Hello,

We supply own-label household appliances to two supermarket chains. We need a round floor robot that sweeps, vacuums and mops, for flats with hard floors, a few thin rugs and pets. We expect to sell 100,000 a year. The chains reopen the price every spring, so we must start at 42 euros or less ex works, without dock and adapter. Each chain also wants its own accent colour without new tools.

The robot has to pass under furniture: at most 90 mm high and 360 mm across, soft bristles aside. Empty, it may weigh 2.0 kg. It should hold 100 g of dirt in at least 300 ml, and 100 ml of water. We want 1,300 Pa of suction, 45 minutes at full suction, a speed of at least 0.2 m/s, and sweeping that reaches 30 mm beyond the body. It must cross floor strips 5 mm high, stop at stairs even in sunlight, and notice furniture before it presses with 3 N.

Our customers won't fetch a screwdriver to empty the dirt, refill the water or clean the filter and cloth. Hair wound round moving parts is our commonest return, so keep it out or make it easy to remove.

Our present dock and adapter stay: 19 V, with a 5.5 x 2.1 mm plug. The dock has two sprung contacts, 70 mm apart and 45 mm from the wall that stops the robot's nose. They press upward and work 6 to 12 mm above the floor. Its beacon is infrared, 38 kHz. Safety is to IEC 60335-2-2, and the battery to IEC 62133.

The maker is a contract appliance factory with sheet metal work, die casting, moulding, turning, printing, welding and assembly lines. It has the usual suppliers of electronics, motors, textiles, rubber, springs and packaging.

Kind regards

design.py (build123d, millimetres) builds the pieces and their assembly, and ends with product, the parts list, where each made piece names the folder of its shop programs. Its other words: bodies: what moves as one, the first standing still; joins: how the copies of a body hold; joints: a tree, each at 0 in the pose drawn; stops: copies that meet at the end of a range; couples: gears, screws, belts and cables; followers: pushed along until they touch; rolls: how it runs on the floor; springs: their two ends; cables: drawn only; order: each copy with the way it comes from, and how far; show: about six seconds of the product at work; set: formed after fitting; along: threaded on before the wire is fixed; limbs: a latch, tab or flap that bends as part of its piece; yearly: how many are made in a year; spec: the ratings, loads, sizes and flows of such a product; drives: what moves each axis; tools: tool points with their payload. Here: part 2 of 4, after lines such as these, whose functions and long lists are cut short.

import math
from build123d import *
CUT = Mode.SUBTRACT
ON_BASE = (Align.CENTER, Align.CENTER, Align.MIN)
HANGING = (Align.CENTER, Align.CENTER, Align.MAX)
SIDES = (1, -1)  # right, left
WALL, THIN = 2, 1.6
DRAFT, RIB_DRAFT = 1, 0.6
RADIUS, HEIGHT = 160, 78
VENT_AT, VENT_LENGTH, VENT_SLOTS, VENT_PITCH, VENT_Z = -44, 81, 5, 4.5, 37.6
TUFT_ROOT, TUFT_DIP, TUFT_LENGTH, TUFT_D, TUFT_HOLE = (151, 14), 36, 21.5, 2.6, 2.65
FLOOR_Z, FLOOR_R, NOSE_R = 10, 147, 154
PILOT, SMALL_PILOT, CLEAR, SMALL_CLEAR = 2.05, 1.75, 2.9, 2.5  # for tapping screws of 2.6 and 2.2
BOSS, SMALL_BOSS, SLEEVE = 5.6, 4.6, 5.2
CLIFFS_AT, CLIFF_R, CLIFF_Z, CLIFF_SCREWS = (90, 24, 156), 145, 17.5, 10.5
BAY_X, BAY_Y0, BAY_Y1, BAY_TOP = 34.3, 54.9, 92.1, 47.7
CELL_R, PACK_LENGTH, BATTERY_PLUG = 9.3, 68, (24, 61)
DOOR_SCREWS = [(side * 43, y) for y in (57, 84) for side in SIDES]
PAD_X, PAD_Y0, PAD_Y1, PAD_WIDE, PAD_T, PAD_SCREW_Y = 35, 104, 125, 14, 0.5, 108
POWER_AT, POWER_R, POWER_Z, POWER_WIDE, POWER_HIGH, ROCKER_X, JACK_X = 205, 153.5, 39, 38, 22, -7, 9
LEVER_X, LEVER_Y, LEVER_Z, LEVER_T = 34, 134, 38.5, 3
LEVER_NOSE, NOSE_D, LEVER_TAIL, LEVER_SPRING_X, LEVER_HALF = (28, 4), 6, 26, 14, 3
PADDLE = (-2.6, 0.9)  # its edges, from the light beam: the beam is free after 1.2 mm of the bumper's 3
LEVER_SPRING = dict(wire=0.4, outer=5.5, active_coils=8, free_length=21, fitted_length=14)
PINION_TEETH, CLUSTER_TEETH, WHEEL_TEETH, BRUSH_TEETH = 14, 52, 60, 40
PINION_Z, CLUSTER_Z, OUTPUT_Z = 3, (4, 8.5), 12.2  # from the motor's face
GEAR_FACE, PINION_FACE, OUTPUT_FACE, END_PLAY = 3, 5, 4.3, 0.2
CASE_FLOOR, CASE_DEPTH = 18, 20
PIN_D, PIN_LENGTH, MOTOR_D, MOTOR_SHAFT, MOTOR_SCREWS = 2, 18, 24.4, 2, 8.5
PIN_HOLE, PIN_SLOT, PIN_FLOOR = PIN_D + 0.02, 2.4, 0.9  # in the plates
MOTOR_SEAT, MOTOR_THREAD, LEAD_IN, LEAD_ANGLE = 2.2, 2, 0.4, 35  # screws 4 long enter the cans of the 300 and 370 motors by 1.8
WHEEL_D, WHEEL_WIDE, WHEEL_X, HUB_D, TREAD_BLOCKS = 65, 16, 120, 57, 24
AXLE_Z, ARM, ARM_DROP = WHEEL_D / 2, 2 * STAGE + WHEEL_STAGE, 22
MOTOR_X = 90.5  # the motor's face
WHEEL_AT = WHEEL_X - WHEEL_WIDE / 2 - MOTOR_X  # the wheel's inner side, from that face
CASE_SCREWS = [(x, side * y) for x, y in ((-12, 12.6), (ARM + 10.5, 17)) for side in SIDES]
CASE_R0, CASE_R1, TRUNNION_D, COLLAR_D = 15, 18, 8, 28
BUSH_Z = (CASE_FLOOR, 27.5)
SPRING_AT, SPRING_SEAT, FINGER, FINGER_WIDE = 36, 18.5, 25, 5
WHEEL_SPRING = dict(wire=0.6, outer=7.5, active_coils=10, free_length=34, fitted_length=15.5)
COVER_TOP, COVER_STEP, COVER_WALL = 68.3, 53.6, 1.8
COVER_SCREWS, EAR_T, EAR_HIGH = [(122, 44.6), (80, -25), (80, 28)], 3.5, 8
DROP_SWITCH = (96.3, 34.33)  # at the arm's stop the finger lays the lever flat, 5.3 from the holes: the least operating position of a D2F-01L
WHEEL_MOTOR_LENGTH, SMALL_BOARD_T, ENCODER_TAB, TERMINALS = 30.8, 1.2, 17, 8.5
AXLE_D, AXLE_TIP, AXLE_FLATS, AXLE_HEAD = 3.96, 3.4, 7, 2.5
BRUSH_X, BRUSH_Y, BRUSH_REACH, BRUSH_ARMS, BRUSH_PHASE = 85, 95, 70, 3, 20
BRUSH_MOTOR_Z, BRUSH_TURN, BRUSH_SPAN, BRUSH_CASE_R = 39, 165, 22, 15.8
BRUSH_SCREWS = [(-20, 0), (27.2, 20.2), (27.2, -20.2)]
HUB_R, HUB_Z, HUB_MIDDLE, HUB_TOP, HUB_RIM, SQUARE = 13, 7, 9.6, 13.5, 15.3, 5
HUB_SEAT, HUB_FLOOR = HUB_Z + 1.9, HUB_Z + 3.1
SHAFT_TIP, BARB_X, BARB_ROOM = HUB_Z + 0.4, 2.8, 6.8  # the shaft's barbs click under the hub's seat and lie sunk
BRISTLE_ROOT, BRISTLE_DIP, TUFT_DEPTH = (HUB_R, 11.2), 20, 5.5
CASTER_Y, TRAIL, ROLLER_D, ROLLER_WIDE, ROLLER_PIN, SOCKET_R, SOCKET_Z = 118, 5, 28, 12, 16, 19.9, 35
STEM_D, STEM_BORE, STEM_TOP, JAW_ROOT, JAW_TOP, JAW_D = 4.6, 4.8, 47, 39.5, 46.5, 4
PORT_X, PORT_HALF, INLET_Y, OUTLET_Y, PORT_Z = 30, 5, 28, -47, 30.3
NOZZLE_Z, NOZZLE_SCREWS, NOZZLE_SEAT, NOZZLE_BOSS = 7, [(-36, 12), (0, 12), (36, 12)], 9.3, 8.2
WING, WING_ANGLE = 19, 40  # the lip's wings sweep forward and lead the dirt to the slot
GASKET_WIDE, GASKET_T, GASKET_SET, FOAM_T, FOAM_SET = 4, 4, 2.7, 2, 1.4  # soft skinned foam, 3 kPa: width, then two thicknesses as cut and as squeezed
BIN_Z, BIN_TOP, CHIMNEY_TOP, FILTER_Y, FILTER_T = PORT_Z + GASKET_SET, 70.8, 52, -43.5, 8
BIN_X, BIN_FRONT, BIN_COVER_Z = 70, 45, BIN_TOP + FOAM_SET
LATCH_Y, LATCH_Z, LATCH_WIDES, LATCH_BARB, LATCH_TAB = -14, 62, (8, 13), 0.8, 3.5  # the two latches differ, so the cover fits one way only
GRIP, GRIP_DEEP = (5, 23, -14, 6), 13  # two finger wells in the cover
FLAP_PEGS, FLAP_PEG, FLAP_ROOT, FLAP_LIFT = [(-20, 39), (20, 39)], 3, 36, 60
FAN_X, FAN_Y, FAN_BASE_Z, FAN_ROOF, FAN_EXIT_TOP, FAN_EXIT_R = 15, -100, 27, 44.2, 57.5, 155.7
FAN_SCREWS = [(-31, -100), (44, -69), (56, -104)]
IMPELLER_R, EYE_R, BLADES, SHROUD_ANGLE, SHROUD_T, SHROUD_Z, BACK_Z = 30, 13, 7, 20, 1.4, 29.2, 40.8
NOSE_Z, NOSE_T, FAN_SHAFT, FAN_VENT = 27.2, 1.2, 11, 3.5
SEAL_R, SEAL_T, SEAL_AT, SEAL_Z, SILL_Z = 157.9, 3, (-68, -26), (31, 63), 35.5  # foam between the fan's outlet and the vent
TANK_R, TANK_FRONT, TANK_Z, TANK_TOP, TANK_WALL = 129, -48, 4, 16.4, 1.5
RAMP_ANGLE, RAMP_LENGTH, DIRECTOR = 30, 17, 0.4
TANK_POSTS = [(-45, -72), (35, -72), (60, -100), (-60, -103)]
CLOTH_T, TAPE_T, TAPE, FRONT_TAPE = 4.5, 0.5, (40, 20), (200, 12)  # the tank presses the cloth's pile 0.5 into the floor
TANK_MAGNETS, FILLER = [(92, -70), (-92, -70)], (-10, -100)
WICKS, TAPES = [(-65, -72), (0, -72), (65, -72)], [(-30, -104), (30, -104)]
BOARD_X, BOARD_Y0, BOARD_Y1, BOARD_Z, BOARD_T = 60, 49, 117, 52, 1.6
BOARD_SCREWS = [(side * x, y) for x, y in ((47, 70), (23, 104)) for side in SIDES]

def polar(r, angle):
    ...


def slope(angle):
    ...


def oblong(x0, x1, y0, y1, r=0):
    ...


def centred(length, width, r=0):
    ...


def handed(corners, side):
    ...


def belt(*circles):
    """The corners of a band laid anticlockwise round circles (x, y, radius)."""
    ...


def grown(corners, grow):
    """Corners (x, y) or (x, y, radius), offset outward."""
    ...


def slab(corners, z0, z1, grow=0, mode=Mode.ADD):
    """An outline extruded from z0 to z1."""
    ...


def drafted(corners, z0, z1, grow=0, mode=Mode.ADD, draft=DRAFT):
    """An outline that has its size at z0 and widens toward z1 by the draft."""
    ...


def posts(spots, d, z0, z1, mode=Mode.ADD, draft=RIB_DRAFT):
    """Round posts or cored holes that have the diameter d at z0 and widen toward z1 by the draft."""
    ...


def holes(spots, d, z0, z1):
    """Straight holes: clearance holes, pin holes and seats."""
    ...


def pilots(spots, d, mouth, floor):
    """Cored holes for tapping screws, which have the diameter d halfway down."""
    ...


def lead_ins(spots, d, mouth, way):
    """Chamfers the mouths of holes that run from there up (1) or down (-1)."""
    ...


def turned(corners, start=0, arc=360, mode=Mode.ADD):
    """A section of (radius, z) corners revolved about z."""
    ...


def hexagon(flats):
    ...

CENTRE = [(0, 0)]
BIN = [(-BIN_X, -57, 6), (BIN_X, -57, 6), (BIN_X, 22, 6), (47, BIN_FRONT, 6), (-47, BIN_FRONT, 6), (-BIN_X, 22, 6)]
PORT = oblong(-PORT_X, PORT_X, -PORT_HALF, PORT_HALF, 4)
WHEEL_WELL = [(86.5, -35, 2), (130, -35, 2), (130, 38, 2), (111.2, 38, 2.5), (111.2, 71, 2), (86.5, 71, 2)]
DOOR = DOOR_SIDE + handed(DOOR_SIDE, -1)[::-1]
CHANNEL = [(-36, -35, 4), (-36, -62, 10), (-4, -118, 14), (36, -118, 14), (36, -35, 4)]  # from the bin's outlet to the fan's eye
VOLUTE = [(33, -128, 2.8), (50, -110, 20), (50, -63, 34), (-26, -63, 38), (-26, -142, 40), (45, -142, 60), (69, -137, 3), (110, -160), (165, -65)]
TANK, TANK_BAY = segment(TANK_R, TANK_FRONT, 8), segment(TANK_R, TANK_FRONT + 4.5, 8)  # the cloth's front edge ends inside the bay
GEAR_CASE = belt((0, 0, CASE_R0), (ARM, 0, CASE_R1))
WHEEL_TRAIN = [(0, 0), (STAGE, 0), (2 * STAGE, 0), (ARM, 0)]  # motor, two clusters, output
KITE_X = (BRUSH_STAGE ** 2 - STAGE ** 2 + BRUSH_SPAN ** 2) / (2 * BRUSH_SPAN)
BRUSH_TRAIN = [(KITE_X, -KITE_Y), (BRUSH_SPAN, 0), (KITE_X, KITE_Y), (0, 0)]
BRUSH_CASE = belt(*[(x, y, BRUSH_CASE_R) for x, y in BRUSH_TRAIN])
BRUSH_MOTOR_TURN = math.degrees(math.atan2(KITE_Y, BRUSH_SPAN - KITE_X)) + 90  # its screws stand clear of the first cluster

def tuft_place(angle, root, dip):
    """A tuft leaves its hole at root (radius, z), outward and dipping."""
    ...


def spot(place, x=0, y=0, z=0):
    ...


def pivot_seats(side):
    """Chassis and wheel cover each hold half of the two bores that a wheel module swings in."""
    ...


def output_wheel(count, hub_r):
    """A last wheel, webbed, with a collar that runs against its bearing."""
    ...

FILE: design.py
def make_brush_gear():
    """Its square end is slit into a core and two tongues. Their barbs draw the hub home, and let it go when it is pulled by hand."""
    shoulder, seat, tip = (BRUSH_MOTOR_Z - z - OUTPUT_Z for z in (HUB_TOP, HUB_SEAT, SHAFT_TIP))
    with BuildPart() as gear:
        output_wheel(BRUSH_TEETH, 4.2)
        posts(CENTRE, 7.6, shoulder, OUTPUT_FACE)
        drafted(oblong(-SQUARE / 2, SQUARE / 2, -SQUARE / 2, SQUARE / 2, 0.5), shoulder, tip, draft=-RIB_DRAFT)
        for side in SIDES:
            with Locations(Plane.XZ):
                slab(handed([(2.2, seat - 0.48), (BARB_X, seat + 0.56), (BARB_X, seat + 0.7), (2.3, tip), (2.2, tip)], side), -1.5, 1.5)
        with Locations((1.15, 0), (-1.15, 0)):  # the slits that free the tongues
            drafted(oblong(-0.35, 0.35, -3, 3), shoulder, tip, mode=CUT, draft=RIB_DRAFT)
        posts(CENTRE, 4, shoulder - WALL, 0, CUT)
    return gear.part


def ear(screw, toward, r):
    """The outline of a lug that reaches from a wall to a screw."""
    inner = Vector(screw) + (Vector(toward) - Vector(screw)).normalized() * 5
    return belt((*screw, r), (inner.X, inner.Y, r + 0.3))


def case_ears():
    return [ear(screw, (0, 0) if screw[0] < 0 else (ARM, 0), 2.5) for screw in CASE_SCREWS]


def brush_ears():
    return [ear(screw, (KITE_X + 2, 0), 3.3) for screw in BRUSH_SCREWS]


def case_room(corners, train):
    """Hollows a gear case and stands the bosses of its two pins in it."""
    drafted(corners, WALL, CASE_FLOOR, -THIN, CUT, -DRAFT)
    for pin, z in zip(train[1:3], CLUSTER_Z):
        top = z + GEAR_FACE + PINION_FACE + END_PLAY
        posts([pin], 4.6, top, CASE_FLOOR)
        holes([pin], PIN_D - 0.03, top, PIN_LENGTH + 1)
        lead_ins([pin], PIN_D - 0.03, top, 1)


def plate_features(corners, train, motor_screws, screw_hole):
    """What both motor plates have: a spigot that enters the case, the pins' bosses, and the motor's holes."""
    slab(corners, WALL, WALL + 1.2, -THIN - 0.15)
    slab(corners, WALL, WALL + 1.2, -THIN - 1.2, CUT)
    for pin, z in zip(train[1:3], CLUSTER_Z):
        posts([pin], 4.4, z - END_PLAY, WALL, draft=DRAFT)
        if pin == train[1]:  # the second pin locates the plate; the first clocks it, in a slot that points at the second
            slot = centred(PIN_SLOT, PIN_HOLE, PIN_HOLE / 2)
            with Locations(Plane(pin, x_dir=Vector(train[2]) - Vector(pin))):
                drafted(slot, PIN_FLOOR, z, mode=CUT, draft=RIB_DRAFT)
                drafted(slot, z - END_PLAY - LEAD_IN, z - END_PLAY, mode=CUT, draft=LEAD_ANGLE)
        else:
            posts([pin], PIN_HOLE, PIN_FLOOR, z, CUT)
            lead_ins([pin], PIN_HOLE, z - END_PLAY, -1)
    posts(motor_screws, 2 * screw_hole - 0.4, WALL, MOTOR_SEAT, draft=0)
    holes(train[:1], 6.5, 0, WALL)
    holes(motor_screws, screw_hole, 0, MOTOR_SEAT)


def make_gear_case():
    """Symmetric, so that it serves the left and the right wheel."""
    axle, end = WHEEL_TRAIN[3:], BUSH_Z[1] + 4
    with BuildPart() as case:
        drafted(GEAR_CASE, WALL, CASE_DEPTH, draft=-DRAFT)
        for lug in case_ears():
            drafted(lug, WALL, 8, draft=-DRAFT)
        case_room(GEAR_CASE, WHEEL_TRAIN)
        pilots(CASE_SCREWS, SMALL_PILOT, WALL, 8)
        posts(CENTRE, TRUNNION_D - 0.1, CASE_DEPTH + 4, CASE_DEPTH)
        posts(CENTRE, 4.4, CASE_DEPTH + 2.4, CASE_FLOOR, CUT)
        with Locations(*axle):
            turned([(14.2, CASE_DEPTH), (15.6, CASE_DEPTH), (15.5, CASE_DEPTH + 4.5), (14.3, CASE_DEPTH + 4.5)])  # labyrinth lip
        posts(axle, 11.6, end, CASE_DEPTH)
        posts(axle, 6.6, BUSH_Z[1], CASE_FLOOR, CUT)
        for floor, way in ((BUSH_Z[0] + 4, -1), (BUSH_Z[1], 1)):  # seats of two sintered bushes 4 x 8 x 4, each with a lead-in
            holes(axle, 7.92, floor, floor + 2.9 * way)
            posts(axle, 7.92, floor + 2.9 * way, floor + 4 * way, CUT, 15)
    return case.part


def make_motor_plate(side):
    up = -side
    with BuildPart() as plate:
        slab(GEAR_CASE, 0, WALL)
        for lug in case_ears():
            slab(lug, 0, WALL)
        half = FINGER_WIDE / 2
        slab([(-half, 0), (half, 0), (half, up * (FINGER + half), half), (-half, up * (FINGER + half), half)], 0, WALL)  # ends the swing, and trips the drop switch
        slab([(-6.5, up * 12), (6.5, up * 12), (half, up * 18.4), (-half, up * 18.4)], 0, WALL)
        with Locations((SPRING_AT, 0)):  # the spring's ledge and its tab
            slab(oblong(-4.5, 4.5, 0, up * SPRING_SEAT), 0, WALL)
            slab([(-2.6, 0), (2.6, 0), (1.8, up * (SPRING_SEAT + 4), 1), (-1.8, up * (SPRING_SEAT + 4), 1)], 0, WALL)
        posts(CENTRE, COLLAR_D + 1.45, -3.7, 0, draft=DRAFT)
        posts(CENTRE, COLLAR_D - 0.05, -7, -3.7, draft=DRAFT)
        posts(CENTRE, MOTOR_D + 0.2, 0, -7, CUT, DRAFT)
        plate_features(GEAR_CASE, WHEEL_TRAIN, [(0, MOTOR_SCREWS), (0, -MOTOR_SCREWS)], 3.3)
        holes(CASE_SCREWS, SMALL_CLEAR, 0, WALL)
    return plate.part


def make_right_motor_plate():
    return make_motor_plate(1)


def make_left_motor_plate():
    return make_motor_plate(-1)


AXLE_SHOULDER = CASE_FLOOR - END_PLAY - OUTPUT_Z
AXLE_NECK = WHEEL_AT + WHEEL_WIDE - AXLE_HEAD - OUTPUT_Z
AXLE_SHANK = [(0, 0), (AXLE_TIP / 2 - 0.3, 0), (AXLE_TIP / 2, 0.5), (AXLE_TIP / 2, AXLE_SHOULDER), (AXLE_D / 2, AXLE_SHOULDER + 0.5), (AXLE_D / 2, AXLE_NECK)]


def make_axle():
    """The hexagon drives the wheel; the tip is knurled and pressed into the wheel gear."""
    with BuildPart() as axle:
        turned([*AXLE_SHANK, (0, AXLE_NECK)])
        slab(hexagon(AXLE_FLATS), AXLE_NECK, AXLE_NECK + AXLE_HEAD)
    return axle.part


TYRE_WIDE = WHEEL_WIDE - 1.5


def make_wheel_hub():
    rim, web, boss = HUB_D / 2, WHEEL_WIDE - 1.8, BUSH_Z[1] + 4 + END_PLAY - WHEEL_AT
    with BuildPart() as hub:
        turned([(0, WHEEL_WIDE), (rim + 1.5, WHEEL_WIDE, 0.5), (rim + 1.5, TYRE_WIDE), (rim, TYRE_WIDE), (rim - 0.16, 0, 0.5), (rim - 1.6, 0), (rim - 1.8, web, 0.8), (0, web)])
        turned([(16.7, web), (18.3, web), (18.1, 0.5), (16.9, 0.5)])  # runs round the case's lip
        posts(CENTRE, 10.6, boss, web)
        with PolarLocations(0, 6):
            drafted(oblong(17.5, rim - 1.2, -0.5, 0.5), 4, web, draft=RIB_DRAFT)
        slab(hexagon(AXLE_FLATS + 0.04), WHEEL_WIDE - AXLE_HEAD, WHEEL_WIDE, mode=CUT)
        holes(CENTRE, AXLE_D - 0.05, boss, WHEEL_WIDE)
        lead_ins(CENTRE, AXLE_D - 0.05, WHEEL_WIDE - AXLE_HEAD, -1)
    return hub.part


def make_tyre():
    root, step = WHEEL_D / 2 - 1.5, 360 / TREAD_BLOCKS
    with BuildPart() as tyre:
        turned([(HUB_D / 2 - 0.8, 0), (WHEEL_D / 2, 0), (WHEEL_D / 2, TYRE_WIDE), (HUB_D / 2 - 0.65, TYRE_WIDE)])  # stretched over the hub
        for row in (0, 1):  # two staggered rows of blocks
            with PolarLocations(0, TREAD_BLOCKS, (row + 0.5) * step / 2):
                slab([(root, -1), (root + 2, -1.6), (root + 2, 1.6), (root, 1)], row * TYRE_WIDE / 2, (row + 1) * TYRE_WIDE / 2, mode=CUT)
    return tyre.part


def wheel_cover_skin(side, grow=COVER_WALL):
    less = COVER_WALL - grow
    with BuildPart() as skin:
        drafted(handed(WHEEL_WELL, side), AXLE_Z, COVER_TOP - less, grow, draft=-RIB_DRAFT)
        drafted(oblong(-200, 200, 27 + grow, 100), COVER_STEP - less, COVER_TOP, mode=CUT, draft=RIB_DRAFT)
    return skin.part


def make_wheel_cover(side):
    x, roof = MOTOR_X + WALL / 2, COVER_TOP - COVER_WALL
    stop = ARM - (COVER_STEP - AXLE_Z) * slope(ARM_DROP) - FINGER_WIDE / 2 / math.cos(math.radians(ARM_DROP))
    with BuildPart() as cover:
        add(wheel_cover_skin(side))
        for screw in COVER_SCREWS:  # the ears carry the robot's weight: each is a cup, tied to the wall over its whole height
            toward = (screw[0], 0) if screw[0] > WHEEL_X else (WHEEL_X, screw[1])
            drafted(handed(ear(screw, toward, 4.2), side), AXLE_Z, AXLE_Z + EAR_HIGH, draft=-RIB_DRAFT)
        add(wheel_cover_skin(side, 0), mode=CUT)
        posts(handed(COVER_SCREWS, side), 5.4, AXLE_Z + EAR_T, AXLE_Z + EAR_HIGH, CUT)
        holes(handed(COVER_SCREWS, side), CLEAR, AXLE_Z, AXLE_Z + EAR_T)
        pivot_seats(side)
        drafted(handed(oblong(86.4, x + 2.5, -0.6, 0.6), side), AXLE_Z + CASE_R1, roof, draft=RIB_DRAFT)  # the arm stands against this rib
        peg = [(side * x, ARM - SPRING_AT)]
        posts(peg, 5.6, roof - 5, roof)
        posts(peg, 2.6, roof - 3.5, COVER_TOP, CUT)
        slab(handed(oblong(x - 1.6, x + 1.6, stop, ARM + FINGER_WIDE / 2 + 0.6), side), COVER_STEP - COVER_WALL, COVER_STEP, mode=CUT)
        posts([(side * (DROP_SWITCH[0] + dx), DROP_SWITCH[1]) for dx in (-3.25, 3.25)], 1.9, COVER_STEP + 3, COVER_STEP, draft=0)  # pins for a 13 x 6 microswitch
    return cover.part


def make_right_wheel_cover():
    return make_wheel_cover(1)


def make_left_wheel_cover():
    return make_wheel_cover(-1)


def coil(spring):
    with BuildPart() as tube:
        Cylinder(spring["outer"] / 2, spring["fitted_length"], align=ON_BASE)
        Cylinder(spring["outer"] / 2 - spring["wire"], spring["fitted_length"], align=ON_BASE, mode=CUT)
    return tube.part


def make_wheel_spring():
    return coil(WHEEL_SPRING)


def make_lever_spring():
    return coil(LEVER_SPRING)


# ---------------------------------------------------------------- side brushes and caster
BRUSH_MOTOR_SCREWS = [spot(Pos(*BRUSH_TRAIN[0]) * Rot(Z=BRUSH_MOTOR_TURN), side * MOTOR_SCREWS)[:2] for side in SIDES]


def make_brush_case():
    end = BRUSH_MOTOR_Z - HUB_TOP - 0.4
    with BuildPart() as case:
        drafted(BRUSH_CASE, WALL, CASE_DEPTH, draft=-DRAFT)
        for lug in brush_ears():
            slab(lug, WALL, 2 * WALL)
        case_room(BRUSH_CASE, BRUSH_TRAIN)
        holes(BRUSH_SCREWS, CLEAR, WALL, 2 * WALL)
        posts(CENTRE, 11.2, end, CASE_DEPTH)
        posts(CENTRE, 7.82, end, CASE_FLOOR, CUT)  # plain bush of the output shaft
    return case.part


def make_brush_plate():
    with BuildPart() as plate:
        slab(BRUSH_CASE, 0, WALL)
        for lug in brush_ears():
            slab(lug, 0, WALL)
        plate_features(BRUSH_CASE, BRUSH_TRAIN, BRUSH_MOTOR_SCREWS, 2.3)
        holes(BRUSH_SCREWS, CLEAR, 0, WALL)
    return plate.part


BRUSH_TUFTS = [tuft_place(360 * k / BRUSH_ARMS, BRISTLE_ROOT, BRISTLE_DIP) for k in range(BRUSH_ARMS)]


def make_brush_hub(drilled=True):
    """A shallow cone that rides over edges; the tufts stand straight in its rim."""
    with BuildPart() as hub:
        turned([(0, HUB_Z), (6, HUB_Z), (HUB_R, HUB_SEAT), (HUB_R + 0.1, HUB_MIDDLE), (HUB_R, HUB_RIM), (HUB_R - 1.4, HUB_RIM), (HUB_R - 1.5, HUB_FLOOR), (6, HUB_Z + THIN), (0, HUB_Z + THIN)])
        with PolarLocations(0, BRUSH_ARMS):
            drafted(oblong(6.4, HUB_R - 0.6, -2.2, 2.2), HUB_RIM, HUB_Z + THIN)
        turned([(6, HUB_Z), (HUB_R, HUB_Z), (HUB_R, HUB_SEAT)], mode=CUT)
        posts(CENTRE, 8.6, HUB_TOP, HUB_Z + THIN)
        drafted(oblong(-SQUARE / 2, SQUARE / 2, -SQUARE / 2, SQUARE / 2, 0.5), HUB_TOP, HUB_SEAT, 0.05, CUT, -RIB_DRAFT)
        holes(CENTRE, BARB_ROOM, HUB_Z, HUB_SEAT)
        if drilled:
            with Locations(*BRUSH_TUFTS):
                turned([(0, -TUFT_DEPTH - 0.3 * TUFT_HOLE), (TUFT_HOLE / 2, -TUFT_DEPTH), (TUFT_HOLE / 2, 1), (0, 1)], mode=CUT)
    return hub.part


ROLLER_Z, FORK_Z, STEM_Z, STEM_TIP = ROLLER_D / 2, ROLLER_D + 1, ROLLER_D + 1.4, 3.4
STEM_SHOULDER, STEM_END = SOCKET_Z - STEM_Z, STEM_TOP + 2.6 - STEM_Z
STEM_GROOVE = (JAW_D - 0.2, STEM_TOP - 2 - STEM_Z, STEM_TOP + 0.1 - STEM_Z)
STEM_SHANK = [(0, 0), (STEM_TIP / 2 - 0.3, 0), (STEM_TIP / 2, 0.5), (STEM_TIP / 2, STEM_SHOULDER), (STEM_D / 2, STEM_SHOULDER)]
STEM_HEAD = [(STEM_D / 2, STEM_END - 1.3), (STEM_D / 2 - 0.6, STEM_END), (0, STEM_END)]


def make_caster_fork():
    """The roller's pin clicks into two keyholes from below."""
    inner, tip = ROLLER_WIDE / 2 + 0.3, ROLLER_Z - 3
    with BuildPart() as fork:
        drafted(oblong(-inner - 3.2, inner + 3.2, -TRAIL - 6, 5.5, 1), FORK_Z, FORK_Z + WALL, draft=-DRAFT)
        posts(CENTRE, 8, SOCKET_Z, FORK_Z + WALL)
        holes(CENTRE, STEM_TIP - 0.06, FORK_Z, SOCKET_Z)
        lead_ins(CENTRE, STEM_TIP - 0.06, SOCKET_Z, -1)
        cheek = [(-TRAIL - 3, tip, 1.2), (-TRAIL + 3, tip, 1.2), (4.5, FORK_Z), (-TRAIL - 5, FORK_Z)]
        throat = [(-TRAIL + x, z) for x, z in ((-1.3, tip), (1.3, tip), (0.8, ROLLER_Z - 1.2), (0.8, ROLLER_Z), (-0.8, ROLLER_Z), (-0.8, ROLLER_Z - 1.2))]
        for side in SIDES:
            blade = drafted(handed(oblong(inner + 0.2, inner + 2.8, -20, 20), side), tip, FORK_Z, mode=Mode.PRIVATE, draft=RIB_DRAFT)
            with Locations(Plane.YZ):
                profile = slab(cheek, -12, 12, mode=Mode.PRIVATE)
            add(blade & profile)
        with Locations(Plane.YZ):
            holes([(-TRAIL, ROLLER_Z)], PIN_D, -ROLLER_PIN / 2 - 0.1, ROLLER_PIN / 2 + 0.1)
            slab(throat, -ROLLER_PIN / 2 - 0.1, ROLLER_PIN / 2 + 0.1, mode=CUT)
    return fork.part


def make_caster_roller():
    half, r = ROLLER_WIDE / 2, ROLLER_D / 2
    side = [(1.1, half - LEAD_IN), (1.4, half), (2.7, half), (2.9, 1), (r - 2.3, 1), (r - 2.1, half - 0.3), (r - 0.9, half - 0.3, 0.4), (r, 2, 8)]
    with BuildPart() as roller:
        turned(side + [(c[0], -c[1], *c[2:]) for c in reversed(side)])
    return roller.part


def make_caster_stem():
    """Its knurled tip is pressed into the fork up to the shoulder."""
    d, z0, z1 = STEM_GROOVE
    with BuildPart() as stem:
        turned(STEM_SHANK + STEM_HEAD)
        turned(oblong(d / 2, STEM_D, z0, z1), mode=CUT)
    return stem.part


# ---------------------------------------------------------------- bumper levers
def make_bumper_lever(side):
    with BuildPart() as lever:
        posts(CENTRE, SLEEVE + 4, 0, LEVER_T, draft=0)
        slab([(0, -LEVER_HALF), (20, -LEVER_HALF, 3), (LEVER_NOSE[0] + 1, LEVER_NOSE[1] - 2), (LEVER_NOSE[0] - 1, LEVER_NOSE[1] + 1.5), (17, 2, 3), (0, LEVER_HALF)], 0, LEVER_T)
        posts([LEVER_NOSE], NOSE_D, 0, LEVER_T, draft=0)
        slab(oblong(LEVER_SPRING_X - 1.3, LEVER_SPRING_X + 1.3, -LEVER_HALF - 3, 0, 0.6), 0, LEVER_T)  # the spring's tab
        slab(oblong(PADDLE[0] - 0.3, PADDLE[1] + 0.3, -LEVER_TAIL - 1.5, 0, 0.6), 0, LEVER_T)
        drafted(oblong(*PADDLE, -LEVER_TAIL - 0.6, -LEVER_TAIL + 0.6), LEVER_T + 6, LEVER_T)  # the paddle in the light gate
        holes(CENTRE, SLEEVE + 0.2, 0, LEVER_T)
        if side < 0:
            mirror(about=Plane.YZ, mode=Mode.REPLACE)
    return lever.part


def make_right_bumper_lever():
    return make_bumper_lever(1)


def make_left_bumper_lever():
    return make_bumper_lever(-1)


# ---------------------------------------------------------------- air path
SLOT_Y, LIP_T, LIP_SET, LIP_BLADE = INLET_Y - PORT_HALF - 0.2, 1, 0.85, 1.2
WING_X, WING_Y = (a + b for a, b in zip((PORT_X + 0.5, SLOT_Y), polar(WING + 2.5, WING_ANGLE)))
LIP_SIDE = [(WING_X + 1, 5, 1), (WING_X + 1, WING_Y), (WING_X, WING_Y), (PORT_X + 0.5, SLOT_Y)]
LIP = LIP_SIDE + handed(LIP_SIDE, -1)[::-1]
WING_BLADE = [spot(Pos(PORT_X + 0.5, SLOT_Y) * Rot(Z=WING_ANGLE), x, y)[:2] for x, y, _ in oblong(1.2, WING + 1.2, -LIP_BLADE - 0.1, -0.1)]
LIP_BLADES = [oblong(-PORT_X, PORT_X, SLOT_Y - LIP_BLADE - 0.1, SLOT_Y - 0.1), WING_BLADE, handed(WING_BLADE, -1)]
FAN_FLOOR, FAN_WALL = FAN_BASE_Z + THIN, 1.8
FAN_TOP = FAN_ROOF + FAN_WALL
FAN_MOTOR_SCREWS = [(FAN_X, FAN_Y + side * MOTOR_SCREWS) for side in SIDES]


def make_nozzle():
    with BuildPart() as nozzle:
        plate = oblong(-WING_X - 5, WING_X + 5, 1, WING_Y + 4, 6)
        slab(plate, FLOOR_Z - LIP_T, FLOOR_Z)
        drafted(plate, FLOOR_Z - LIP_T, NOZZLE_Z, draft=-55)  # a ramp all round
        slab(LIP, FLOOR_Z - LIP_SET, FLOOR_Z, 0.2, CUT)
        with Locations((0, INLET_Y)):
            drafted(PORT, FLOOR_Z, NOZZLE_Z, 0.3, CUT, 5)
        for blade in LIP_BLADES:
            slab(blade, NOZZLE_Z, FLOOR_Z, 0.15, CUT)
        posts(NOZZLE_SCREWS, NOZZLE_BOSS, NOZZLE_SEAT + WALL, FLOOR_Z - LIP_SET)  # the screws clamp these, not the soft lip, and their heads lie sunk
        holes(NOZZLE_SCREWS, 5.4, NOZZLE_Z, NOZZLE_SEAT)
        holes(NOZZLE_SCREWS, CLEAR, NOZZLE_SEAT, NOZZLE_SEAT + WALL)
    return nozzle.part


def make_nozzle_lip():
    """Three soft blades wipe the floor behind and beside the slot, so that the air comes from the front; each folds by itself over a sill."""
    with BuildPart() as lip:
        slab(LIP, FLOOR_Z - LIP_T, FLOOR_Z)
        for blade in LIP_BLADES:
            drafted(blade, FLOOR_Z - LIP_T, 0.3, draft=-DRAFT)
        holes(NOZZLE_SCREWS, NOZZLE_BOSS + 0.2, FLOOR_Z - LIP_T, FLOOR_Z)
    return lip.part


def make_bin_gasket():
    with BuildPart() as gasket:
        slab(PORT, 0, GASKET_T, GASKET_WIDE)
        slab(PORT, 0, GASKET_T, mode=CUT)
    return gasket.part


def make_fan_gasket():
    with BuildPart() as gasket:
        slab(CHANNEL, 0, GASKET_T, THIN / 2 + GASKET_WIDE / 2)
        slab(CHANNEL, 0, GASKET_T, THIN / 2 - GASKET_WIDE / 2, CUT)
    return gasket.part


def make_dust_bin(staked=True):
    floor = BIN_Z + THIN
    with BuildPart() as tub:
        drafted(BIN, BIN_TOP, BIN_Z, draft=-DRAFT)
        drafted(BIN, BIN_TOP, floor, -THIN, CUT, -DRAFT)
        posts(FLAP_PEGS, 4, CHIMNEY_TOP, floor)
        posts(FLAP_PEGS, FLAP_PEG, CHIMNEY_TOP, CHIMNEY_TOP + FLAP_T + (0 if staked else 2), draft=0)
        if staked:  # a hot tip spreads each peg over the flap
            posts(FLAP_PEGS, 1.5 * FLAP_PEG, CHIMNEY_TOP + FLAP_T, CHIMNEY_TOP + FLAP_T + 0.9, draft=0)
        with Locations(*FLAP_PEGS):
            drafted(oblong(-0.5, 0.5, -5, 0), CHIMNEY_TOP, floor, draft=RIB_DRAFT)
        with Locations((0, INLET_Y)):  # the inlet rises above the dirt
            drafted(PORT, CHIMNEY_TOP, floor, THIN, draft=RIB_DRAFT)
            drafted(PORT, CHIMNEY_TOP, BIN_Z, mode=CUT, draft=RIB_DRAFT)
        with Locations((0, OUTLET_Y)):
            slab(PORT, BIN_Z, floor, mode=CUT)
        for side, wide in zip(SIDES, LATCH_WIDES):
            for x, y in ((FILTER_BODY + 1, -THIN - 0.95), (FILTER_BODY - 2.5, FELT_T + 0.95)):  # the filter's guides; the front ones bar its body if it is turned round
                y += FILTER_Y + FILTER_T
                drafted(handed(oblong(x, BIN_X - 1.5, y - 0.5, y + 0.5), side), BIN_TOP - 4, floor, draft=RIB_DRAFT)
            drafted(handed(oblong(BIN_X - 1, LOOP_X + LATCH_BARB, LATCH_Y - wide / 2, LATCH_Y + wide / 2), side), LATCH_Z, BIN_TOP, draft=RIB_DRAFT)  # a latch catches under this
    return tub.part


LOOP_X, LOOP_T, LOOP_Z = BIN_X + 0.25, 1.3, LATCH_Z - 1.8

LATCH_SLOTS = [handed(oblong(BIN_X - 0.1, BIN_X + 2.2, LATCH_Y - wide / 2 - 0.3, LATCH_Y + wide / 2 + 0.3), side) for side, wide in zip(SIDES, LATCH_WIDES)]


def latch_loop(side, profile):
    """A profile of (x, z) corners over the width of a latch."""
    half = LATCH_WIDES[side < 0] / 2 + 4
    with BuildPart(mode=Mode.PRIVATE) as loop:
        with Locations(Plane.XZ):
            slab(handed(profile, side), -40, 40)
        drafted(handed(oblong(BIN_X - 5, BIN_X + 9, LATCH_Y - half, LATCH_Y + half), side), LOOP_Z - 5, BIN_COVER_Z + 5, mode=Mode.INTERSECT, draft=RIB_DRAFT)
    return loop.part


def make_bin_cover():
    """Two loops latch it to the bin; their flared ends are lead-in and finger tab. Thumb and finger lift the bin by the bar between the wells."""
    top, outer, tip = BIN_COVER_Z + THIN, LOOP_X + LOOP_T, LOOP_X + LOOP_T + LATCH_TAB
    loop = [(BIN_X - 1, BIN_COVER_Z), (LOOP_X - 0.1, BIN_COVER_Z), (LOOP_X, LOOP_Z), (tip - 0.8, LOOP_Z - LATCH_TAB - 0.3), (tip, LOOP_Z - LATCH_TAB - 0.3),
            (tip, LOOP_Z - LATCH_TAB + 0.6), (outer, LOOP_Z + 0.6), (outer - 0.12, top), (BIN_X - 1, top)]
    with BuildPart() as cover:
        slab(BIN, BIN_COVER_Z, top)
        for side, slot in zip(SIDES, LATCH_SLOTS):
            add(latch_loop(side, loop))
            drafted(slot, LATCH_Z, top, mode=CUT, draft=RIB_DRAFT)
            drafted(handed(oblong(*GRIP, 4), side), top, top - GRIP_DEEP - THIN, THIN, draft=-DRAFT)
            drafted(handed(oblong(*GRIP, 4), side), top, top - GRIP_DEEP, mode=CUT, draft=-DRAFT)
    return cover.part


FILTER_HIGH, FILTER_X, FILTER_BODY, FILTER_BAR = BIN_TOP - BIN_Z - THIN, BIN_X - THIN - 0.15, 62.5, 2.5
FELT_T, GRILLE_T, MESH_T, GRILLE_X = 2, 1.5, 0.5, 64.9
PLEATS, PLEAT_X = 49, FILTER_BODY - 1.5  # 190 cm2 of paper
FILTER = [(0.65 - FILTER_X, 0, 0.5), (FILTER_X - 0.65, 0, 0.5), (FILTER_X, FILTER_HIGH, 0.5), (-FILTER_X, FILTER_HIGH, 0.5)]
FILTER_PAD, GRILLE_PEGS = oblong(-PLEAT_X, PLEAT_X, FILTER_BAR, FILTER_HIGH - FILTER_BAR), [(side * 62.6, FILTER_HIGH / 2) for side in SIDES]
FELT_SIDE = [(FILTER_X, -0.5, 0.5), (FILTER_X + 0.65, FILTER_HIGH, 0.5), (GRILLE_X + 0.1, FILTER_HIGH, 0.5), (GRILLE_X + 0.1, 1.7, 0.5)]
FELT = FELT_SIDE + handed(FELT_SIDE, -1)[::-1]  # its edge seals on the bin's floor and walls
COVER_WINDOWS = [[(x, max(y, FILTER_Y + FILTER_T + FELT_T + 1), r) for x, y, r in grown(BIN, -GASKET_WIDE)], oblong(GASKET_WIDE - BIN_X, BIN_X - GASKET_WIDE, -53, FILTER_Y, 2)]


def make_cover_gasket():
    """Seals the bin's rim, and the filter's top edge with its bar."""
    with BuildPart() as gasket:
        slab(BIN, 0, FOAM_T, -0.1)
        for window in COVER_WINDOWS:
            slab(window, 0, FOAM_T, mode=CUT)
    return gasket.part


def make_filter_frame():
    """A box round the pleats, a flange that runs in the bin's guides, and a tab to pull it by."""
    with BuildPart() as frame:
        slab(FILTER, FILTER_T - THIN, FILTER_T)
        drafted(oblong(-FILTER_BODY, FILTER_BODY, 0, FILTER_HIGH, 0.5), FILTER_T - THIN, 0, draft=-RIB_DRAFT)
        drafted(oblong(-12, 12, FILTER_HIGH - 1.6, FILTER_HIGH), FILTER_T, FILTER_T + 12, draft=-RIB_DRAFT)
        posts(GRILLE_PEGS, 2, FILTER_T, FILTER_T + GRILLE_T, draft=0)
        drafted(FILTER_PAD, FILTER_T, 0, mode=CUT, draft=RIB_DRAFT)
    return frame.part


def make_filter_pleats():
    """A bought pack of pleated paper, potted in the frame."""
    folds = [(PLEAT_X * (k / PLEATS - 1), (FILTER_T - 2) * (k % 2)) for k in range(2 * PLEATS + 1)]
    with BuildPart() as pack:
        with Locations(Plane.XZ):
            slab(folds + [(x, z + 2) for x, z in reversed(folds)], FILTER_BAR - FILTER_HIGH, -FILTER_BAR)
    return pack.part


def make_mesh_frame():
    """Carries the coarse mesh, and pulls off the filter to be washed."""
    with BuildPart() as frame:
        slab(oblong(-GRILLE_X, GRILLE_X, 1.8, FILTER_HIGH - 1.8, 0.5), 0, GRILLE_T)
        with BuildSketch():
            with Locations((0, FILTER_HIGH / 2)):
                with GridLocations(30, 0, 4, 1):
                    RectangleRounded(28, FILTER_HIGH - 8.5, 2)
        extrude(amount=GRILLE_T, mode=CUT)
        holes(GRILLE_PEGS, 1.96, 0, GRILLE_T)
        lead_ins(GRILLE_PEGS, 1.96, 0, 1)
    return frame.part


def make_filter_felt():
    with BuildPart() as felt:
        slab(FELT, 0, FELT_T)
    return felt.part


def make_filter_mesh():
    with BuildPart() as mesh:
        slab(FILTER_PAD, 0, MESH_T)
    return mesh.part


FLAP, FLAP_T, FLAP_HOLE = oblong(-PORT_X - THIN, PORT_X + THIN, INLET_Y - PORT_HALF - THIN, FLAP_PEGS[0][1] + 3.7, 3), 0.5, FLAP_PEG + 0.1


def make_inlet_flap():
    """Staked at the front, it opens toward the dirt room."""
    with BuildPart() as flap:
        slab(FLAP, 0, FLAP_T)
        holes(FLAP_PEGS, FLAP_HOLE, 0, FLAP_T)
    return flap.part


def fan_ears():
    return [ear(screw, (FAN_X, FAN_Y), 3.2) for screw in FAN_SCREWS]


def make_fan_base():
    with BuildPart() as base:
        slab(VOLUTE, FAN_FLOOR, FAN_FLOOR + 1.2, -0.2)  # a spigot centres the volute
        slab(VOLUTE, FAN_FLOOR, FAN_FLOOR + 1.2, -1.3, CUT)
        slab(VOLUTE, FAN_BASE_Z, FAN_FLOOR, FAN_WALL)
        slab(CHANNEL, FAN_BASE_Z, FAN_FLOOR, 4)
        for lug in fan_ears():
            slab(lug, FAN_BASE_Z, FAN_FLOOR)
        posts(CENTRE, 2 * FAN_EXIT_R, FAN_BASE_Z, PORT_Z, Mode.INTERSECT, 0)
        with Locations((0, OUTLET_Y)):
            slab(PORT, FAN_FLOOR, PORT_Z, 2.5)
            drafted(PORT, PORT_Z, FAN_BASE_Z, mode=CUT)
        with Locations((FAN_X, FAN_Y)):  # the shroud's nose runs in this cup, as a labyrinth
            posts(CENTRE, 2 * (EYE_R + NOSE_T + 1.8), NOSE_Z - 1.8, FAN_BASE_Z)
            holes(CENTRE, 2 * (EYE_R + NOSE_T + 0.4), NOSE_Z - 0.5, FAN_FLOOR)
            posts(CENTRE, 2 * EYE_R, NOSE_Z - 0.5, NOSE_Z - 1.8, CUT, 25)
        sill = turned([(FAN_EXIT_R - 1.8, FAN_FLOOR), (FAN_EXIT_R, FAN_FLOOR), (FAN_EXIT_R - 0.1, SILL_Z), (FAN_EXIT_R - 1.5, SILL_Z)], -62, 34, Mode.PRIVATE)
        add(sill & drafted(VOLUTE, FAN_FLOOR, SILL_Z, -0.2, Mode.PRIVATE, -RIB_DRAFT))  # closes the outlet under the vent
        holes(FAN_SCREWS, CLEAR, FAN_BASE_Z, FAN_FLOOR)
    return base.part


def fan_skin(grow=FAN_WALL):
    """The volute and the diffuser, whose roof climbs to the top of the vent."""
    with BuildPart() as skin:
        drafted(VOLUTE, FAN_FLOOR, FAN_EXIT_TOP + grow + 1, grow, draft=-RIB_DRAFT)
        with Locations(Rot(Z=VENT_AT) * Location(Plane.XZ)):
            slab([(0, FAN_ROOF + grow), (119 - grow / 4, FAN_ROOF + grow, 10), (146 - grow / 4, FAN_EXIT_TOP + grow, 10), (200, FAN_EXIT_TOP + grow), (200, 80), (0, 80)], -200, 200, mode=CUT)
        posts(CENTRE, 2 * FAN_EXIT_R, FAN_FLOOR, HEIGHT, Mode.INTERSECT, -RIB_DRAFT)
    return skin.part


def make_fan_case():
    with BuildPart() as case:
        add(fan_skin())
        for lug in fan_ears():
            slab(lug, FAN_FLOOR, FAN_FLOOR + 3)
        add(fan_skin(0), mode=CUT)
        holes(FAN_SCREWS, CLEAR, FAN_FLOOR, FAN_FLOOR + 3)
        holes([(FAN_X, FAN_Y)], 10.1, FAN_ROOF, FAN_TOP)
        holes(FAN_MOTOR_SCREWS, 2.3, FAN_ROOF, FAN_TOP)
        holes([(FAN_X + side * MOTOR_SCREWS, FAN_Y) for side in SIDES], FAN_VENT, FAN_ROOF, FAN_TOP)  # the impeller's back draws cooling air through the motor
    return case.part


VENT_SEAL_WINDOW = (-61, -29.1, SILL_Z, FAN_EXIT_TOP)  # degrees from +x, then heights


def make_vent_seal():
    """Stuck on the shell's wall round the vent; the fan's outlet presses into it."""
    start, end, z0, z1 = VENT_SEAL_WINDOW
    with BuildPart() as seal:
        turned(oblong(SEAL_R - SEAL_T, SEAL_R, *SEAL_Z), SEAL_AT[0], SEAL_AT[1] - SEAL_AT[0])
        turned(oblong(SEAL_R - SEAL_T - 1, SEAL_R + 1, z0, z1), start, end - start, CUT)
    return seal.part


def shroud_line(lift, r0=EYE_R, r1=IMPELLER_R):
    return [(r, SHROUD_Z + lift + (r - EYE_R) * slope(SHROUD_ANGLE)) for r in (r0, r1)]


BLADE_R, BLADE_CENTRE, STUD_AT, STUD_D, STUD_HEAD = 25.6, -17.2, -58, 2, (3.2, 1.2)
STUD = spot(Pos(BLADE_CENTRE, 0), *polar(BLADE_R, STUD_AT))[:2]
STUDS = [spot(Rot(Z=360 * k / BLADES), *STUD)[:2] for k in range(BLADES)]


def shroud_cone(low, high):
    """The room between two heights over the shroud's underside."""
    with BuildPart(mode=Mode.PRIVATE) as cone:
        turned(shroud_line(low) + shroud_line(high)[::-1])
    return cone.part


def make_impeller(staked=True):
    """It turns anticlockwise, seen from above, and is pressed on until the shaft meets the floor of its bore. A stud on each blade is staked over the shroud."""
    floor, top, (head_d, head_t) = FAN_TOP - FAN_SHAFT, BACK_Z + 1.4, STUD_HEAD
    seat = shroud_line(0, math.hypot(*STUD))[0][1]
    with BuildPart() as blade:  # curved backward
        with Locations((BLADE_CENTRE, 0)):
            turned([(BLADE_R - 0.6, SHROUD_Z), (BLADE_R + 0.6, SHROUD_Z), (BLADE_R + 0.75, BACK_Z), (BLADE_R - 0.75, BACK_Z)], -90, 70)
        posts([STUD], STUD_D + 0.5, SHROUD_Z, BACK_Z)
        turned([*shroud_line(SHROUD_T, EYE_R + 1, IMPELLER_R - 0.9), (IMPELLER_R - 0.8, BACK_Z), (EYE_R, BACK_Z)], mode=Mode.INTERSECT)
        posts([STUD], STUD_D, seat - (head_t if staked else head_t * (head_d / STUD_D) ** 2), BACK_Z, draft=0)
        if staked:
            add(posts([STUD], head_d, seat - head_t, BACK_Z, Mode.PRIVATE, 0) & shroud_cone(-2 * head_t, 0))
    with BuildPart() as impeller:
        turned([(0, floor - 1.4), (3, floor - 1.4, 1.5), (3.4, BACK_Z, 2), (IMPELLER_R, BACK_Z), (IMPELLER_R, top), (0, top)])
        add([blade.part.rotate(Axis.Z, 360 * k / BLADES) for k in range(BLADES)])
        holes(CENTRE, 2.96, floor, top)
        lead_ins(CENTRE, 2.96, top, -1)
    return impeller.part


def make_impeller_shroud():
    with BuildPart() as shroud:
        turned([(EYE_R, NOSE_Z), (EYE_R + NOSE_T, NOSE_Z), *shroud_line(0, EYE_R + NOSE_T), *shroud_line(SHROUD_T)[::-1]])
        holes(STUDS, STUD_D + 0.1, SHROUD_Z, BACK_Z)
    return shroud.part


# ---------------------------------------------------------------- tank and mop
TANK_SEAM, WICK_D, WICK_T, FILLER_D = TANK_TOP - TANK_WALL, 6, 5, 12
TANK_TONGUE, TONGUE_GAP, TETHER, TETHER_D = 1.35, 0.15, 20, 3.2
RAMP_Y = TANK_FRONT - polar(RAMP_LENGTH, RAMP_ANGLE)[0]
RAMP = Pos(0, RAMP_Y, TANK_Z) * Rot(X=RAMP_ANGLE)  # y runs up the ramp, z into the tank
CLOTH_X, CLOTH_R, CLOTH_BEND, CLOTH_TONGUE = 106, TANK_R - 1, 6, 14.5
CLOTH_KNEE = RAMP_Y + (CLOTH_T - TANK_Z + 2 * TAPE_T / math.cos(math.radians(RAMP_ANGLE))) / slope(RAMP_ANGLE) - CLOTH_BEND * slope(RAMP_ANGLE / 2)  # where it leaves the floor


def under_ramp(lift=0):
    with BuildPart(mode=Mode.PRIVATE) as wedge:
        with Locations(RAMP):
            slab(centred(300, 80), lift - 30, lift)
    return wedge.part


def make_tank_base(welded=True):
    """Its front is a ramp that rides over floor strips. As moulded, rim and posts carry energy directors, which melt down in the weld."""
    with BuildPart() as base:
        drafted(TANK, TANK_SEAM, TANK_Z, draft=-DRAFT)
        add(under_ramp(), mode=CUT)
        add(drafted(TANK, TANK_SEAM, TANK_Z + TANK_WALL, -TANK_WALL, Mode.PRIVATE, -DRAFT) - under_ramp(TANK_WALL), mode=CUT)
        if welded:  # the melt fills the gap round the top's tongue
            slab(TANK, TANK_SEAM - TANK_TONGUE, TANK_SEAM, -TANK_WALL / 2)
            slab(TANK, TANK_SEAM - TANK_TONGUE, TANK_SEAM, -TANK_WALL - TONGUE_GAP, CUT)
        else:
            ridge = drafted(TANK, TANK_SEAM, TANK_SEAM + DIRECTOR, 0.4 - TANK_WALL / 2, Mode.PRIVATE, -40)
            add(ridge - drafted(TANK, TANK_SEAM, TANK_SEAM + DIRECTOR, -0.4 - TANK_WALL / 2, Mode.PRIVATE, 40))
            posts(TANK_POSTS, 1.2, TANK_SEAM, TANK_SEAM + DIRECTOR, draft=-45)
        posts(TANK_POSTS, 2.6, TANK_SEAM, TANK_Z + TANK_WALL)  # tie the top to the floor
        posts(WICKS, WICK_D + 2.6, TANK_Z + 3, TANK_Z + TANK_WALL)
        holes(WICKS, WICK_D - 0.4, TANK_Z, TANK_Z + 3)
        with Locations(*WICKS):  # slits let the last water reach the wicks
            slab(oblong(-0.7, 0.7, -WICK_D, WICK_D), TANK_Z + TANK_WALL, TANK_Z + 3, mode=CUT)
        with Locations(*TAPES):  # the tapes lie sunk, so that the whole floor bears on the cloth
            bed, roof = oblong(-TAPE[0] / 2, TAPE[0] / 2, -TAPE[1] / 2, TAPE[1] / 2, 0.5), CLOTH_T + 2 * TAPE_T
            slab(bed, TANK_Z + TANK_WALL, roof + TANK_WALL, 0.5 + TANK_WALL)
            slab(bed, TANK_Z, roof, 0.5, CUT)
    return base.part


def make_tank_top():
    dimple, scoop = TANK_TOP - 2, TANK_TOP - 6
    pockets = ((oblong(-TETHER - 5, 20, -10, 10, 8), dimple), (oblong(10, 36, -10, 10, 8), scoop))  # the plug lies sunk; a finger gets under its tab
    with BuildPart() as top:
        slab(TANK, TANK_SEAM - TANK_TONGUE, TANK_SEAM, -TANK_WALL - TONGUE_GAP)  # a tongue locates it for welding
        slab(TANK, TANK_SEAM - TANK_TONGUE, TANK_SEAM, -TANK_WALL - 1.3, CUT)
        slab(TANK, TANK_SEAM, TANK_TOP)
        posts(TANK_MAGNETS, 13, TANK_TOP - 4.4, TANK_SEAM)
        holes(TANK_MAGNETS, 10.1, TANK_TOP - 3, TANK_TOP)
        with Locations(FILLER):
            for pocket, floor in pockets:
                drafted(pocket, TANK_TOP, floor - TANK_WALL, TANK_WALL, draft=-DRAFT)
            for pocket, floor in pockets:
                drafted(pocket, TANK_TOP, floor, mode=CUT, draft=-DRAFT)
            holes(CENTRE, FILLER_D, dimple - TANK_WALL, dimple)
            holes([(-TETHER, 0)], TETHER_D, dimple - TANK_WALL, dimple)
    return top.part


def make_tank_plug():
    """A flap with a pull tab, tethered by a stud. A pinhole lets air in as the wicks draw water out."""
    r, stud = FILLER_D / 2, TETHER_D / 2
    with BuildPart() as plug:
        slab(oblong(0, 21, -6, 6, 4), 0, 1.5)
        slab(oblong(-TETHER, 0, -2, 2), 0, 1)
        turned([(0, 1.5), (r + 2.5, 1.5), (r + 2.5, 0), (r + 0.2, 0), (r + 0.15, -2.2), (r - 0.4, -3), (r - 1.6, -3), (r - 1.8, 0), (0, 0)])
        holes(CENTRE, 1.3, 0, 1.5)
        with Locations((-TETHER, 0)):
            turned([(0, 1.5), (stud + 2, 1.5), (stud + 2, 0), (stud + 0.15, 0), (stud + 0.15, -TANK_WALL), (stud + 0.4, -TANK_WALL - 0.1), (stud - 0.5, -3.5), (0, -3.5)])
    return plug.part


def make_wick():
    with BuildPart() as wick:
        Cylinder(WICK_D / 2, WICK_T, align=ON_BASE)
    return wick.part


def make_mop_cloth():  # microfibre; its overlocked edge is not drawn
    """Its front runs up the tank's ramp and is taped there over the whole width."""
    knee = Pos(0, CLOTH_KNEE, CLOTH_T + CLOTH_BEND)
    with BuildPart() as cloth:
        slab(oblong(-CLOTH_X, CLOTH_X, -CLOTH_R, CLOTH_KNEE), 0, CLOTH_T)
        posts(CENTRE, 2 * CLOTH_R, 0, CLOTH_T, Mode.INTERSECT, 0)
        with Locations(knee * Location(Plane.YZ)):
            turned(oblong(CLOTH_BEND, CLOTH_BEND + CLOTH_T, -CLOTH_X, CLOTH_X), -90, RAMP_ANGLE)
        with Locations(knee * Rot(X=RAMP_ANGLE)):
            slab(oblong(-CLOTH_X, CLOTH_X, 0, CLOTH_TONGUE), -CLOTH_BEND - CLOTH_T, -CLOTH_BEND)
    return cloth.part


# ---------------------------------------------------------------- supply and boards
def make_battery_door():
    with BuildPart() as door:
        slab(DOOR, FLOOR_Z, FLOOR_Z + THIN)
        with Locations((0, BAY_Y0 + 0.5), (0, BAY_Y1 - 0.5)):  # two ribs locate it in the bay
            slab(oblong(-28, 28, -0.5, 0.5), FLOOR_Z + THIN, FLOOR_Z + THIN + 2)
        holes(DOOR_SCREWS, CLEAR, FLOOR_Z, FLOOR_Z + THIN)
    return door.part


BATTERY_PAD = oblong(-22, 22, -5, 5, 1)


def make_battery_pad():
    with BuildPart() as pad:
        slab(BATTERY_PAD, 0, FOAM_T)
    return pad.part


TAG_WIDE, TAG_HIGH, PAD_BEND = 4, 6, 0.5


def make_charging_pad():
    """Its origin is on the face that meets the dock, where the solder tag's bend begins."""
    with BuildPart() as pad:
        slab(oblong(-PAD_WIDE / 2, PAD_WIDE / 2, PAD_Y0 - PAD_Y1, -1), 0, PAD_T)
        outer, top = PAD_BEND + PAD_T, PAD_BEND + PAD_T + TAG_HIGH
        with Locations(Plane.YZ):
            slab([(-2, 0), (outer, 0, outer), (outer, top), (PAD_BEND, top), (PAD_BEND, PAD_T, PAD_BEND), (-2, PAD_T)], -TAG_WIDE / 2, TAG_WIDE / 2)
        holes([(0, PAD_SCREW_Y - PAD_Y1)], SMALL_CLEAR, 0, PAD_T)
    return pad.part


def make_switch_panel():
    with BuildPart() as panel:
        with BuildSketch():
            RectangleRounded(POWER_WIDE, POWER_HIGH, 0.5)
            with Locations((ROCKER_X, 0)):
                Rectangle(13.5, 8.5, mode=CUT)  # the cut-out of a 15 x 10.5 rocker switch
            with Locations((JACK_X, 0)):
                Circle(4.1, mode=CUT)  # for a 5.5 x 2.1 jack with an M8 thread
        extrude(amount=-WALL)
    return panel.part


MAIN_BOARD = oblong(-BOARD_X, BOARD_X, BOARD_Y0, BOARD_Y1, 2)
CLIFF_BOARD = oblong(-CLIFF_SCREWS - 8, CLIFF_SCREWS + 6, -4.2, 4.2, 1)
ENCODER_BOARD = belt((0, 0, MOTOR_D / 2), (4.5, ENCODER_TAB - 2, 2), (-4.5, ENCODER_TAB - 2, 2))
ENCODER_LANDS, CLIFF_LANDS = [(x, ENCODER_TAB - 3) for x in (4, 2, 0, -2, -4)], [(-CLIFF_SCREWS - 5.5, y) for y in (2.4, 0, -2.4)]  # where the leads are soldered
CLIFF_CLIPS, CLIP_HOLE, CLIFF_PEG = [(0, 1.9), (0, -1.9)], 2.5, (4.65, -2.45)  # the land pattern of a TCRT5000
BOARD_HOLE, CLIFF_HOLE, ENCODER_HOLE, TERMINAL_HOLE = 2.9, 2.4, 6.4, 1.8


def make_main_board():
    with BuildPart() as board:
        slab(MAIN_BOARD, 0, BOARD_T)
        holes(BOARD_SCREWS, BOARD_HOLE, 0, BOARD_T)
    return board.part


def make_cliff_board():
    with BuildPart() as board:
        slab(CLIFF_BOARD, 0, SMALL_BOARD_T)
        holes([(side * CLIFF_SCREWS, 0) for side in SIDES], CLIFF_HOLE, 0, SMALL_BOARD_T)
        holes(CLIFF_CLIPS, CLIP_HOLE, 0, SMALL_BOARD_T)
        holes([CLIFF_PEG], 1, 0, SMALL_BOARD_T)
    return board.part


def make_encoder_board():
    with BuildPart() as board:
        slab(ENCODER_BOARD, 0, SMALL_BOARD_T)
        holes(CENTRE, ENCODER_HOLE, 0, SMALL_BOARD_T)
        holes([(side * TERMINALS, 0) for side in SIDES], TERMINAL_HOLE, 0, SMALL_BOARD_T)
    return board.part


# ---------------------------------------------------------------- bought parts, to their catalogue sizes
def pan_screw(d, length, head, high, point):
    with BuildPart() as screw:
        turned([(0, -length), (0.1 * d if point > 0.5 * d else 0.38 * d, -length), (d / 2, point - length), (d / 2, 0), (head / 2, 0), (head / 2, high / 2), (0.32 * head, high), (0, high)])
        with Locations((0, 0, high)):  # cross recess
            Box(0.5 * head, 0.12 * head, high, mode=CUT)
            Box(0.12 * head, 0.5 * head, high, mode=CUT)
    return screw.part


def tapping_screw(d, length):
    return pan_screw(d, length, 1.9 * d, 0.83 * d, 0.8 * d)


def rod(d, length, bore=0):
    """A dowel pin, magnet, bush or washer standing on z = 0."""
    with BuildPart() as part:
        Cylinder(d / 2, length, align=ON_BASE)
        if bore:
            holes(CENTRE, bore, 0, length)
        if length > 1:
            chamfer(part.edges().filter_by(GeomType.CIRCLE), 0.2)
    return part.part


def motor_can(d, length, boss, thread, shaft, brushless=False):
    """The face lies on z = 0 and the can behind it; the two threads lie along x."""
    with BuildPart() as motor:
        turned([(0, 1.2), (boss / 2, 1.2), (boss / 2, 0), (d / 2, 0, 0.9), (d / 2, 2.5 - length), (d / 2 - 0.4, 2.5 - length), (d / 2 - 0.4, -length), (3, -length), (3, -length - 1.2), (0, -length - 1.2)])
        holes(CENTRE, shaft + 0.04, -length - 1.2, 1.2)
        holes([(side * MOTOR_SCREWS, 0) for side in SIDES], thread, 0, -4.5 if brushless else -MOTOR_THREAD - 0.5)
        if brushless:
            holes([(0, side * MOTOR_SCREWS) for side in SIDES], FAN_VENT, -length, 0)  # cooling air
        else:
            with Locations(*[(side * TERMINALS, 0, -length) for side in SIDES]):
                Box(0.4, 1.5, 2.5, align=HANGING)
    return motor.part


def motor_threads(d, pitch, deep=MOTOR_THREAD):
    return [{"male": False, "d": d, "pitch": pitch, "from": [side * MOTOR_SCREWS, 0, 0], "to": [side * MOTOR_SCREWS, 0, -deep]} for side in SIDES]


def motor_shaft(d, back, front):
    with BuildPart() as shaft:
        posts(CENTRE, d, -back, front, draft=0)
        chamfer(shaft.edges().filter_by(GeomType.CIRCLE), 0.2)
    return shaft.part


def make_battery():
    """Three 18650 cells in a triangle, sleeved, with the protection board at one end."""
    with BuildPart() as pack:
        with Locations(Plane.YZ):
            slab(belt((-CELL_R, CELL_R, CELL_R), (CELL_R, CELL_R, CELL_R), (0, CELL_R * (1 + math.sqrt(3)), CELL_R)), -PACK_LENGTH / 2, PACK_LENGTH / 2)
        chamfer([e for face in pack.faces().filter_by(Axis.X) for e in face.edges()], 0.8)
    return pack.part


DROP_HINGE, DROP_LIFT, DROP_T = (-5.4, 5.2), 18, 5.8


def make_drop_switch():
    with BuildPart() as case:
        slab(oblong(-6.4, 6.4, -1.5, 5, 0.4), 0, DROP_T)
        holes([(-3.25, 0), (3.25, 0)], 2, 0, DROP_T)
        with Locations((-1.5, 3.6, DROP_T / 2)):
            Box(2.5, 2.8, 1.7, mode=CUT)  # the plunger's guide
        with Locations((*DROP_HINGE, DROP_T / 2)):
            Cylinder(0.65, 3.4, mode=CUT)
        with Locations(*[(x, -3.25, DROP_T / 2) for x in (-5.08, 0, 5.08)]):
            Box(0.5, 3.5, 1.2)  # terminals
    return case.part


def make_drop_switch_lever():
    with BuildPart() as lever:
        with Locations(Location((*DROP_HINGE, DROP_T / 2), (0, 0, DROP_LIFT))):
            Cylinder(0.6, 3.2)
            with Locations((6.4, 0)):
                Box(12.8, 0.2, 3.2)
        with Locations(Location((-1.5, 5.3, DROP_T / 2), (90, 0, 0))):
            Cylinder(0.7, 2.2)  # the plunger
    return lever.part


def make_rocker_switch():
    with BuildPart() as housing:
        slab(oblong(-7.5, 7.5, -5.25, 5.25, 1), 0, 1.5)
        Box(13.2, 8.2, 10.5, align=HANGING)
        for side in SIDES:  # snap wedges
            with Locations(Plane.XZ):
                slab(handed([(6.55, -WALL), (7.3, -WALL - 0.1), (6.55, -6.8)], side), -1.9, 1.9)
        slab(oblong(-5.6, 5.6, -3.4, 3.4), -4, 1.5, mode=CUT)
        with Locations(Location((0, 0, 0.75), (90, 0, 0))):
            Cylinder(0.65, 7.7, mode=CUT)
        with Locations((0, 0, -10.5), (5, 0, -10.5)):
            Box(0.8, 2.8, 6, align=HANGING)  # tabs
    return housing.part


def make_rocker():
    with BuildPart() as rocker:
        with BuildSketch(Plane.XZ):
            Circle(5.45)
            Polygon((0, 1.05), (5.45, 2.1), (5.45, -2), (-5.45, -2), (-5.45, 2.1), align=None, mode=Mode.INTERSECT)
        extrude(amount=3.25, both=True)
        Cylinder(0.6, 7.6, rotation=(90, 0, 0))
    return rocker.part


def make_jack():
    with BuildPart() as jack:
        turned([(0, -7), (1, -7), (1, 0.5), (0, 0.5)])
        turned([(0, -9), (3.25, -9), (3.25, -8), (4, -8), (4, 0), (5, 0), (5, 2), (2.85, 2), (2.85, -7), (0, -7)])
        with Locations((2.5, 0, -9), (-2.5, 0, -9)):
            Box(0.4, 2, 4, align=HANGING)
    return jack.part


def make_jack_nut():
    with BuildPart() as nut:
        slab(hexagon(13), 0, 4)
        holes(CENTRE, 8, 0, 4)
    return nut.part


def make_tact_switch():
    with BuildPart() as body:
        Box(6, 6, 3.5, align=ON_BASE)
        with Locations((0, 2.25), (0, -2.25)):
            Box(9, 0.7, 0.3, align=ON_BASE)
        holes(CENTRE, 3.7, 2.2, 3.5)
    return body.part


def make_light_gate():
    with BuildPart() as gate:
        Box(6, 14, 10, align=HANGING)
        with Locations((0, 0, -2.5)):
            Box(6, 5, 7.5, align=HANGING, mode=CUT)
    return gate.part


def make_cliff_sensor():
    with BuildPart() as sensor:
        Box(10.2, 5.8, 5.5, align=HANGING)
        with Locations((2.3, 0, -5.5), (-2.3, 0, -5.5)):
            Sphere(1.5)  # emitter and receiver
        posts(CLIFF_CLIPS, 1.8, 0, SMALL_BOARD_T + 1, draft=0)  # mounting clips
        posts([CLIFF_PEG], 0.8, 0, 1, draft=0)
    return sensor.part


def make_dock_receiver():
    with BuildPart() as receiver:
        Box(6, 6.9, 4.8, align=HANGING)
    return receiver.part
